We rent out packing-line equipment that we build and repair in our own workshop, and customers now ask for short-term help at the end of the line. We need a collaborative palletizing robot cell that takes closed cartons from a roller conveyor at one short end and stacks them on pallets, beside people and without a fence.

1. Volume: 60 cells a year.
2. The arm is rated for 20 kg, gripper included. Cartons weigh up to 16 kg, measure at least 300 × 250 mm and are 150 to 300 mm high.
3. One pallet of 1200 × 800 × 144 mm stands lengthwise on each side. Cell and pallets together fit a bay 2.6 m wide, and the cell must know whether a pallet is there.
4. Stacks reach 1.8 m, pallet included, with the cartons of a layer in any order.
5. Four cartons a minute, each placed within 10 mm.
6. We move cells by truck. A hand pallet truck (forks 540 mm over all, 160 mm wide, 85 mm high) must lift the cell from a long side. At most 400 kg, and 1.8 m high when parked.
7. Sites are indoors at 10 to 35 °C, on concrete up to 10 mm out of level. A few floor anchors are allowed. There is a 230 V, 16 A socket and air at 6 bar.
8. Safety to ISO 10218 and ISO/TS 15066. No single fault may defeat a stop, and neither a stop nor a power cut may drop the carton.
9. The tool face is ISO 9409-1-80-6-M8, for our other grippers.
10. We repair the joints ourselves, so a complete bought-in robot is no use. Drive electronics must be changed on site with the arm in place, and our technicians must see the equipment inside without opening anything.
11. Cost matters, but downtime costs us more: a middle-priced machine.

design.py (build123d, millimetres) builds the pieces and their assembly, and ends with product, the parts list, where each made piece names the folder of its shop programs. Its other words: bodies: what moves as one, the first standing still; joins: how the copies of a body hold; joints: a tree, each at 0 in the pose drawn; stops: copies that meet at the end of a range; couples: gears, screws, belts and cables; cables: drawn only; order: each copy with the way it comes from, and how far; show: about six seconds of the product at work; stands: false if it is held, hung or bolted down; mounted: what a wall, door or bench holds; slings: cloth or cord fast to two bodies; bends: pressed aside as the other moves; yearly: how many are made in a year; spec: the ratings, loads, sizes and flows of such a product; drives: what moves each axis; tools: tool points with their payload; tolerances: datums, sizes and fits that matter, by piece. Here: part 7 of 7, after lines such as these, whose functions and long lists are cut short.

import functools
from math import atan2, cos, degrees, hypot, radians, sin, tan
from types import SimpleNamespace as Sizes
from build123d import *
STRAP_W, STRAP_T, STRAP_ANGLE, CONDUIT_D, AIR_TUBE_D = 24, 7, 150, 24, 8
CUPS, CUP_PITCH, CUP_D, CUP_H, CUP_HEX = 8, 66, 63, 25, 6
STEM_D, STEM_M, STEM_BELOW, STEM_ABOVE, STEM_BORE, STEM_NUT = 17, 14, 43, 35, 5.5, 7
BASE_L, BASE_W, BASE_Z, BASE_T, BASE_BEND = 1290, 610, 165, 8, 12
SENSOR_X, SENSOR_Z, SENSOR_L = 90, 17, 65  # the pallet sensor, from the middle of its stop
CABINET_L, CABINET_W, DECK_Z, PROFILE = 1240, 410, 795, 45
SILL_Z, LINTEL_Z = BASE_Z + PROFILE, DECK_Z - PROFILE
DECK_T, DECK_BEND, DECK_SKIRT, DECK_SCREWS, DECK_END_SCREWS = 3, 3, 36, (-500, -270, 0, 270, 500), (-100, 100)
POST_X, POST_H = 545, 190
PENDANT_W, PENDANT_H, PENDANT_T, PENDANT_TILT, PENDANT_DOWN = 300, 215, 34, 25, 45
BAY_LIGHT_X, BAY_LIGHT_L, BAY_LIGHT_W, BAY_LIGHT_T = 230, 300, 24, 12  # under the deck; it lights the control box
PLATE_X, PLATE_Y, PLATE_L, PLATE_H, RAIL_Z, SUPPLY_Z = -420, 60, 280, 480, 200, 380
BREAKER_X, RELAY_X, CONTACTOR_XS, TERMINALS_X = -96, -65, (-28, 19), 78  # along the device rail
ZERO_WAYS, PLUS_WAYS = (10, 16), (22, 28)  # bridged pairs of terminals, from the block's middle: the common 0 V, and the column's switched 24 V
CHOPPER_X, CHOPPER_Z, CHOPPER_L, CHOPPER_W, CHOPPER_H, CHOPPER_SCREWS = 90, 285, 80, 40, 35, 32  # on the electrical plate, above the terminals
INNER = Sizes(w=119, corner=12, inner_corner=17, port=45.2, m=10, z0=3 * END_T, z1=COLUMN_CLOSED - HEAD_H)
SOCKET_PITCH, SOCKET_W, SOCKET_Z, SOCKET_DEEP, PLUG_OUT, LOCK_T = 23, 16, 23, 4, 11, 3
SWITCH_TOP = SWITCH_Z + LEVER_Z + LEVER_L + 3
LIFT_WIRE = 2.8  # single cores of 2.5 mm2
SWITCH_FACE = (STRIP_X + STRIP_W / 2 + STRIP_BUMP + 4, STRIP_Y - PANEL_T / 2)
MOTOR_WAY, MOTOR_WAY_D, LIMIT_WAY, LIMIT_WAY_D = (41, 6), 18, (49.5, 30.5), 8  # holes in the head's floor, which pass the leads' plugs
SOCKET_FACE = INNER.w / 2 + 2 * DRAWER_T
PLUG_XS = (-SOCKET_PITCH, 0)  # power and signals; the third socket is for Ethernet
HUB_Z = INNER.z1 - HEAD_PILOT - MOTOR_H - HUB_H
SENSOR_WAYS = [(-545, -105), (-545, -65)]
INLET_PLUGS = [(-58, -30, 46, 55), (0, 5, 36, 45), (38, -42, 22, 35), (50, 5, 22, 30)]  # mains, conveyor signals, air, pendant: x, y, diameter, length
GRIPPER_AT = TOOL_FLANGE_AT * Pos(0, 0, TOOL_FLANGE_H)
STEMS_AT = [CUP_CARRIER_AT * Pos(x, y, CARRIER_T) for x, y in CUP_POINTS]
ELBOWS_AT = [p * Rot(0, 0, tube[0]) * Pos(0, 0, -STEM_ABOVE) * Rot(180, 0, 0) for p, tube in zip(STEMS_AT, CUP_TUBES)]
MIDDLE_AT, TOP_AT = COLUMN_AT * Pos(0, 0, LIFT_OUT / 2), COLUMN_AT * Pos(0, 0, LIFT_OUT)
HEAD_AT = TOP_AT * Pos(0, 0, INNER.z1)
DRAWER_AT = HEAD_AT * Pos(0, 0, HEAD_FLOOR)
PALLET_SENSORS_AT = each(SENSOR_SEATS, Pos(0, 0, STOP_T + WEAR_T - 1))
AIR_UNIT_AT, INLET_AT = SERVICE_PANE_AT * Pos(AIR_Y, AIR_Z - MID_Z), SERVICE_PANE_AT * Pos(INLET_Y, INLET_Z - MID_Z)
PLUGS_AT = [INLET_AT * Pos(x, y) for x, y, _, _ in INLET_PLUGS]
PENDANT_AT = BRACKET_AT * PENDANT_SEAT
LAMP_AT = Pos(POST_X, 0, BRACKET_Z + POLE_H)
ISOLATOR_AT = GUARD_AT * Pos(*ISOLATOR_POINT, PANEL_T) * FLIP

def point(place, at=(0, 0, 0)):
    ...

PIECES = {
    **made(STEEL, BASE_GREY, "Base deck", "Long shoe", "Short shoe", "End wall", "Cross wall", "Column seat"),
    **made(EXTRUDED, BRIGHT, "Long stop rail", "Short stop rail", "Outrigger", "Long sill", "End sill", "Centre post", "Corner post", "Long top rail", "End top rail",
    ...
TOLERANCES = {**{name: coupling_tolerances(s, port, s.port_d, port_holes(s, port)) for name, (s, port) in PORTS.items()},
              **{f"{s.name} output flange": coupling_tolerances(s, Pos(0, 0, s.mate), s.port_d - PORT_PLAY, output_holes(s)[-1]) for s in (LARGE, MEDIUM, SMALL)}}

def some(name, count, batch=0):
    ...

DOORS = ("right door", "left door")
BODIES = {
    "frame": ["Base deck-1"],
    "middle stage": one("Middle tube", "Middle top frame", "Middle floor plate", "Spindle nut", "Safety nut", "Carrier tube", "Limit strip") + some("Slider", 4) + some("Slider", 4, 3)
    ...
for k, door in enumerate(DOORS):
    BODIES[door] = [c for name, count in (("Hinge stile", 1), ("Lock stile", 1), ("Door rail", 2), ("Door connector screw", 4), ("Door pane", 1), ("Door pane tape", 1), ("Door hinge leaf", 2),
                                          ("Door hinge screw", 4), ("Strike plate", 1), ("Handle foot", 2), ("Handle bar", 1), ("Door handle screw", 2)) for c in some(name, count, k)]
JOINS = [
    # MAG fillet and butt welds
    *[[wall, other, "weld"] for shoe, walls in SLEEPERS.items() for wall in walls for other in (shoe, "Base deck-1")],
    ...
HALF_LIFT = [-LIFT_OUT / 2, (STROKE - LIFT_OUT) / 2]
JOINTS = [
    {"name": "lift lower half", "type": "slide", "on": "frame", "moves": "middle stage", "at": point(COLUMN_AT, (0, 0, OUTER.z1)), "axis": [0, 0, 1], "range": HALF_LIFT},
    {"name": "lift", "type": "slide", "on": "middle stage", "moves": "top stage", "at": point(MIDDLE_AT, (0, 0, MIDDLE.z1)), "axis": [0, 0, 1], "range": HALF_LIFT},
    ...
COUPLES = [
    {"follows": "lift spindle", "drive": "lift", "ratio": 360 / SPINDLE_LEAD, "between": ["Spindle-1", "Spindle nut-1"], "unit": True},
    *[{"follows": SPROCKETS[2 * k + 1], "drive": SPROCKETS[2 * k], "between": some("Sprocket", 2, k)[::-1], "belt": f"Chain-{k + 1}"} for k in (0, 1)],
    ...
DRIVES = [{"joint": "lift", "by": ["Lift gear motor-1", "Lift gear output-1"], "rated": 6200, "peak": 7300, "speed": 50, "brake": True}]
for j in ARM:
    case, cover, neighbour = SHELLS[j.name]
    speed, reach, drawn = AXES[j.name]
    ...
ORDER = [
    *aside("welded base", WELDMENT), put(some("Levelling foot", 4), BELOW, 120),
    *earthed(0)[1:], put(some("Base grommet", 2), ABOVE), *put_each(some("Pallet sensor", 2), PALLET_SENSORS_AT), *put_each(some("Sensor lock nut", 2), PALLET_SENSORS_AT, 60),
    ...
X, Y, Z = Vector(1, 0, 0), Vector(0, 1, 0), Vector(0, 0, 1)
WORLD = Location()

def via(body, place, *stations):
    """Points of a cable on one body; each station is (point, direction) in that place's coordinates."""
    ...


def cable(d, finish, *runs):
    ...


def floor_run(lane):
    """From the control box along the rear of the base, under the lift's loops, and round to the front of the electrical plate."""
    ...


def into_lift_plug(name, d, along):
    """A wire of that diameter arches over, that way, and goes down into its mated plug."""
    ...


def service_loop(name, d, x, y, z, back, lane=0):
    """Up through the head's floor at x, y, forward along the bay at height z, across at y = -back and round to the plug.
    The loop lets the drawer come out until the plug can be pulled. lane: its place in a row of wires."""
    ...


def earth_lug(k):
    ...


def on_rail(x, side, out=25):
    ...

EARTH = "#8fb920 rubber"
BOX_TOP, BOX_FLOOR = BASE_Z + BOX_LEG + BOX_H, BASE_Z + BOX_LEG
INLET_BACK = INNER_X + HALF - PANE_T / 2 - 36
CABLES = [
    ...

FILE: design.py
    cable(2.5, "grey rubber", via("top stage", TOP_AT, ((SWITCH_FACE[0] + 3, SWITCH_FACE[1], INNER.z0 + SWITCH_TOP), Z), ((30, 49, 200), Z), ((30, 49, HUB_Z - 45), Z),
                                  ((31, 35, HUB_Z - 20), Z - Y + X * 0.5), ((*LIMIT_WAY, HUB_Z + 12), Z)), service_loop("limits", 2.5, *LIMIT_WAY, 25.5, 38)),
    *[cable(LIFT_WIRE, f"{colour} rubber", via("top stage", DRAWER_AT, ((PLUG_XS[0] + k * 3.5, SOCKET_FACE - 11, SOCKET_Z + 5), -Y)),
            via("top stage", HEAD_AT * Pos(k * 3.5, 0), *into_lift_plug("supply", LIFT_WIRE, -Y))) for k, colour in ((-1, "red"), (1, "black"))],
    cable(LIFT_WIRE, "grey rubber", via("top stage", DRAWER_AT, ((PLUG_XS[1], SOCKET_FACE - 11, SOCKET_Z + 5), -Y)),
          via("top stage", HEAD_AT * Pos(0, -6), *into_lift_plug("supply", LIFT_WIRE, -X))),  # the bus pair, to the plug's last two pins
    # inside the cabinet: mains, earth, the column's 24 V, the stop circuit, signals and air
    cable(8, "grey rubber", via("frame", WORLD, ((INLET_BACK, 110, 245), -X), ((400, 112, BASE_Z + 5), -X)), floor_run(0)[:4],
          via("frame", WORLD, ((-235, 10, 300), Z), ((-245, -20, 560), Z)), via("frame", ISOLATOR_AT, ((8, 10, 45), -Z))),
    cable(8, "grey rubber", via("frame", ISOLATOR_AT, ((-8, -10, 45), Z)), via("frame", WORLD, ((-480, -10, 480), -X * 0.4 - Z), (on_rail(BREAKER_X, 42), -Z))),
    cable(7, "grey rubber", via("frame", WORLD, ((200, 115, BOX_FLOOR), -Z)), floor_run(2), via("frame", WORLD, ((-440, -5, 215), -X), (on_rail(BREAKER_X + 8, -42), Z))),
    cable(6, "grey rubber", via("frame", WORLD, (on_rail(BREAKER_X - 8, -42), -Z), (on_rail(BREAKER_X - 46, 0), Z), (on_rail(-112, SUPPLY_Z - RAIL_Z - 40), X + Y * 0.5))),
    cable(3.6, EARTH, via("frame", WORLD, ((INLET_BACK, 120, 235), -X), ((400, 120, BASE_Z + 5), -X)), floor_run(1), via("frame", WORLD, (on_rail(TERMINALS_X - 14, -30), Z))),
    *[cable(3.6, EARTH, via("frame", WORLD, (on_rail(TERMINALS_X - x, -30), -Z)), earth_lug(k)) for k, x in enumerate((20, 26))],
    cable(3.6, EARTH, via("frame", INLET_AT, ((55, 76, -24), Y)), via("frame", WORLD, ((550, 85, 450), Z), ((550, 70, 740), Z)), earth_lug(2)),
    cable(4, "red rubber", via("frame", WORLD, (on_rail(-108, SUPPLY_Z - RAIL_Z - 55), -Z), (on_rail(RELAY_X, 82, 32), X - Z * 0.5), (on_rail(CONTACTOR_XS[0] + 6, 39), -Z))),
    cable(4, "red rubber", via("frame", WORLD, (on_rail(CONTACTOR_XS[0] + 4, -39), -Z), (on_rail(CONTACTOR_XS[1] - 14, -39), Z))),
    cable(4, "red rubber", via("frame", WORLD, (on_rail(CONTACTOR_XS[1] - 6, 39), Z), (on_rail(CONTACTOR_XS[1] + 14, 57, 35), X), (on_rail(TERMINALS_X + ZERO_WAYS[0], 50, 35), X),
                               (on_rail(TERMINALS_X + PLUS_WAYS[1], 30), -Z))),
    cable(4, "black rubber", via("frame", WORLD, (on_rail(-100, SUPPLY_Z - RAIL_Z - 55), -Z), (on_rail(-78, 100), X), (on_rail(TERMINALS_X - 10, 50), X),
                                 (on_rail(TERMINALS_X + ZERO_WAYS[0], 30), -Z))),
    *[cable(4, finish, via("frame", WORLD, (on_rail(TERMINALS_X + x, 30), Z), (on_rail(TERMINALS_X + x, CHOPPER_Z - RAIL_Z - CHOPPER_W / 2), Z)))
      for finish, x in (("red rubber", PLUS_WAYS[0]), ("black rubber", ZERO_WAYS[1]))],
    cable(5, "yellow rubber", via("frame", WORLD, ((220, 115, BOX_FLOOR), -Z)), floor_run(3), via("frame", WORLD, ((-420, 3, 215), -X), (on_rail(RELAY_X, -50), Z))),
    *[cable(3, "yellow rubber", via("frame", WORLD, (on_rail(RELAY_X + 4 * k, 50), Z), (on_rail(x - 16, 39), -Z))) for k, x in zip((1, -1), CONTACTOR_XS)],
    cable(4, "grey rubber", via("frame", WORLD, ((240, 115, BOX_FLOOR), -Z)), floor_run(5), via("frame", WORLD, (on_rail(TERMINALS_X + ZERO_WAYS[0], -30), Z))),  # 24 V, 0 V and the sensors' signals
    *[cable(4, "black rubber", via("frame", at, ((0, 0, -SENSOR_L), -Z), ((0, 0, -SENSOR_L - 20), -Z)),
            via("frame", WORLD, ((*hole, BASE_Z - BASE_T - 10), Z), ((*hole, BASE_Z + 10), Z), (end, Z)))
      for at, hole, end in zip(PALLET_SENSORS_AT, SENSOR_WAYS, (on_rail(TERMINALS_X, -30), on_rail(TERMINALS_X - 6, -30)))],
    cable(5, "grey rubber", via("frame", WORLD, (point(LAMP_AT, (0, 0, -10)), -Z), ((POST_X, 0, LINTEL_Z), -Z), ((500, 0, BOX_TOP), -Z))),
    cable(4, "grey rubber", via("frame", WORLD, ((BAY_LIGHT_X + BAY_LIGHT_L / 2, 0, DECK_Z - DECK_T - BAY_LIGHT_T / 2), X), ((450, 60, LINTEL_Z - 30), -Z), ((460, 100, BOX_TOP), -Z))),
    *[cable(7, "black rubber", via("frame", WORLD, ((INLET_BACK, y, 262), -X), ((515, y, BOX_FLOOR), Z))) for y in (45, 95)],
    cable(AIR_TUBE_D, "blue plastic", via("frame", WORLD, ((INLET_BACK, 83, 245), -X), ((510, 30, 228), -Y), ((562, -75, 300), Z), ((570, -80, 500), Z)),
          via("frame", AIR_UNIT_AT, ((-55, 0, -22), X))),
    # outside the cabinet: pendant lead, mains lead, air supply, conveyor signals
    cable(7, "black rubber", via("frame", PENDANT_AT, ((PENDANT_H / 2 + 6, 40, 12), X)), via("frame", WORLD, ((820, 70, 700), -Z), ((800, 90, 150), -Z), ((730, 95, 40), -X), ((675, 95, 200), Z)),
          via("frame", PLUGS_AT[3], ((0, 0, INLET_PLUGS[3][3]), -Z))),
    cable(9, "black rubber", via("frame", PLUGS_AT[0], ((0, 0, INLET_PLUGS[0][3]), Z)), via("frame", WORLD, ((740, 0, 130), X * 0.6 - Z), ((900, 20, 5), X))),
    cable(10, "blue plastic", via("frame", PLUGS_AT[2], ((0, 0, INLET_PLUGS[2][3]), Z)), via("frame", WORLD, ((700, 200, 205), Y - Z * 0.3), ((700, 330, 90), Y * 0.4 - Z), ((700, 450, 6), Y))),
    cable(7, "black rubber", via("frame", PLUGS_AT[1], ((0, 0, INLET_PLUGS[1][3]), Z)), via("frame", WORLD, ((690, 150, 150), Y - Z), ((800, 300, 60), X + Y * 0.5 - Z * 0.5), ((950, 330, 4), X))),
]

product = {
    "name": "Collaborative palletizing cell",
    "yearly": 60,
    "pieces": PIECES,
    "tolerances": TOLERANCES,
    "bodies": BODIES,
    "joins": JOINS,
    "joints": JOINTS,
    "couples": COUPLES,
    "drives": DRIVES,
    "stops": [{"joint": "lift", "at": HALF_LIFT[0], "between": ["Inner floor plate-1", "Middle floor plate-1"]},
              {"joint": "lift", "at": HALF_LIFT[1], "between": ["Spindle-1", "Safety nut-1"]},
              *[{"joint": door, "at": 0, "between": [f"Strike plate-{k + 1}", f"Magnetic catch-{k + 1}"]} for k, door in enumerate(DOORS)]],
    "bends": [[lever, "Limit strip-1"] for lever in some("Limit switch lever", 2)],
    "slings": [["Bellows-1", "frame", "top stage"]],
    "tools": [{"on": "Tool flange-1", "at": point(GRIPPER_AT), "payload_kg": 20}],
    "stands": False,
    "mounted": some("Floor anchor", 4) + some("Levelling foot", 4),  # the anchors clamp these feet to the floor
    "cables": CABLES,
    "order": ORDER,
    "show": [
        {"move": {"lift": -60, "shoulder": -14, "elbow": -12, "wrist 1": 2}, "seconds": 1.2},
        {"move": {"lift": 10, "base": -25, "shoulder": 5, "elbow": -15, "wrist 1": -20, "wrist 2": 40}, "seconds": 1.4},
        {"move": {"lift": 170, "base": -105, "shoulder": 12, "elbow": -30, "wrist 1": -42, "wrist 2": 0, "wrist 3": 90}, "seconds": 3.2},
        {"move": {"lift": 130, "shoulder": -2, "elbow": -20, "wrist 1": -18}, "seconds": 0.9}],
    "spec": {"grams": 340000, "volts": 230,
             # the air is drawn in at 0.6 bar below the room's pressure
             "flows": [{"of": "air", "bar": 0.6, "in": point(STEMS_AT[0], (0, 0, STEM_BELOW + CUP_HEX + 3)), "out": point(ELBOWS_AT[0], (10, 0, 14)), "bore": 3}]},
}
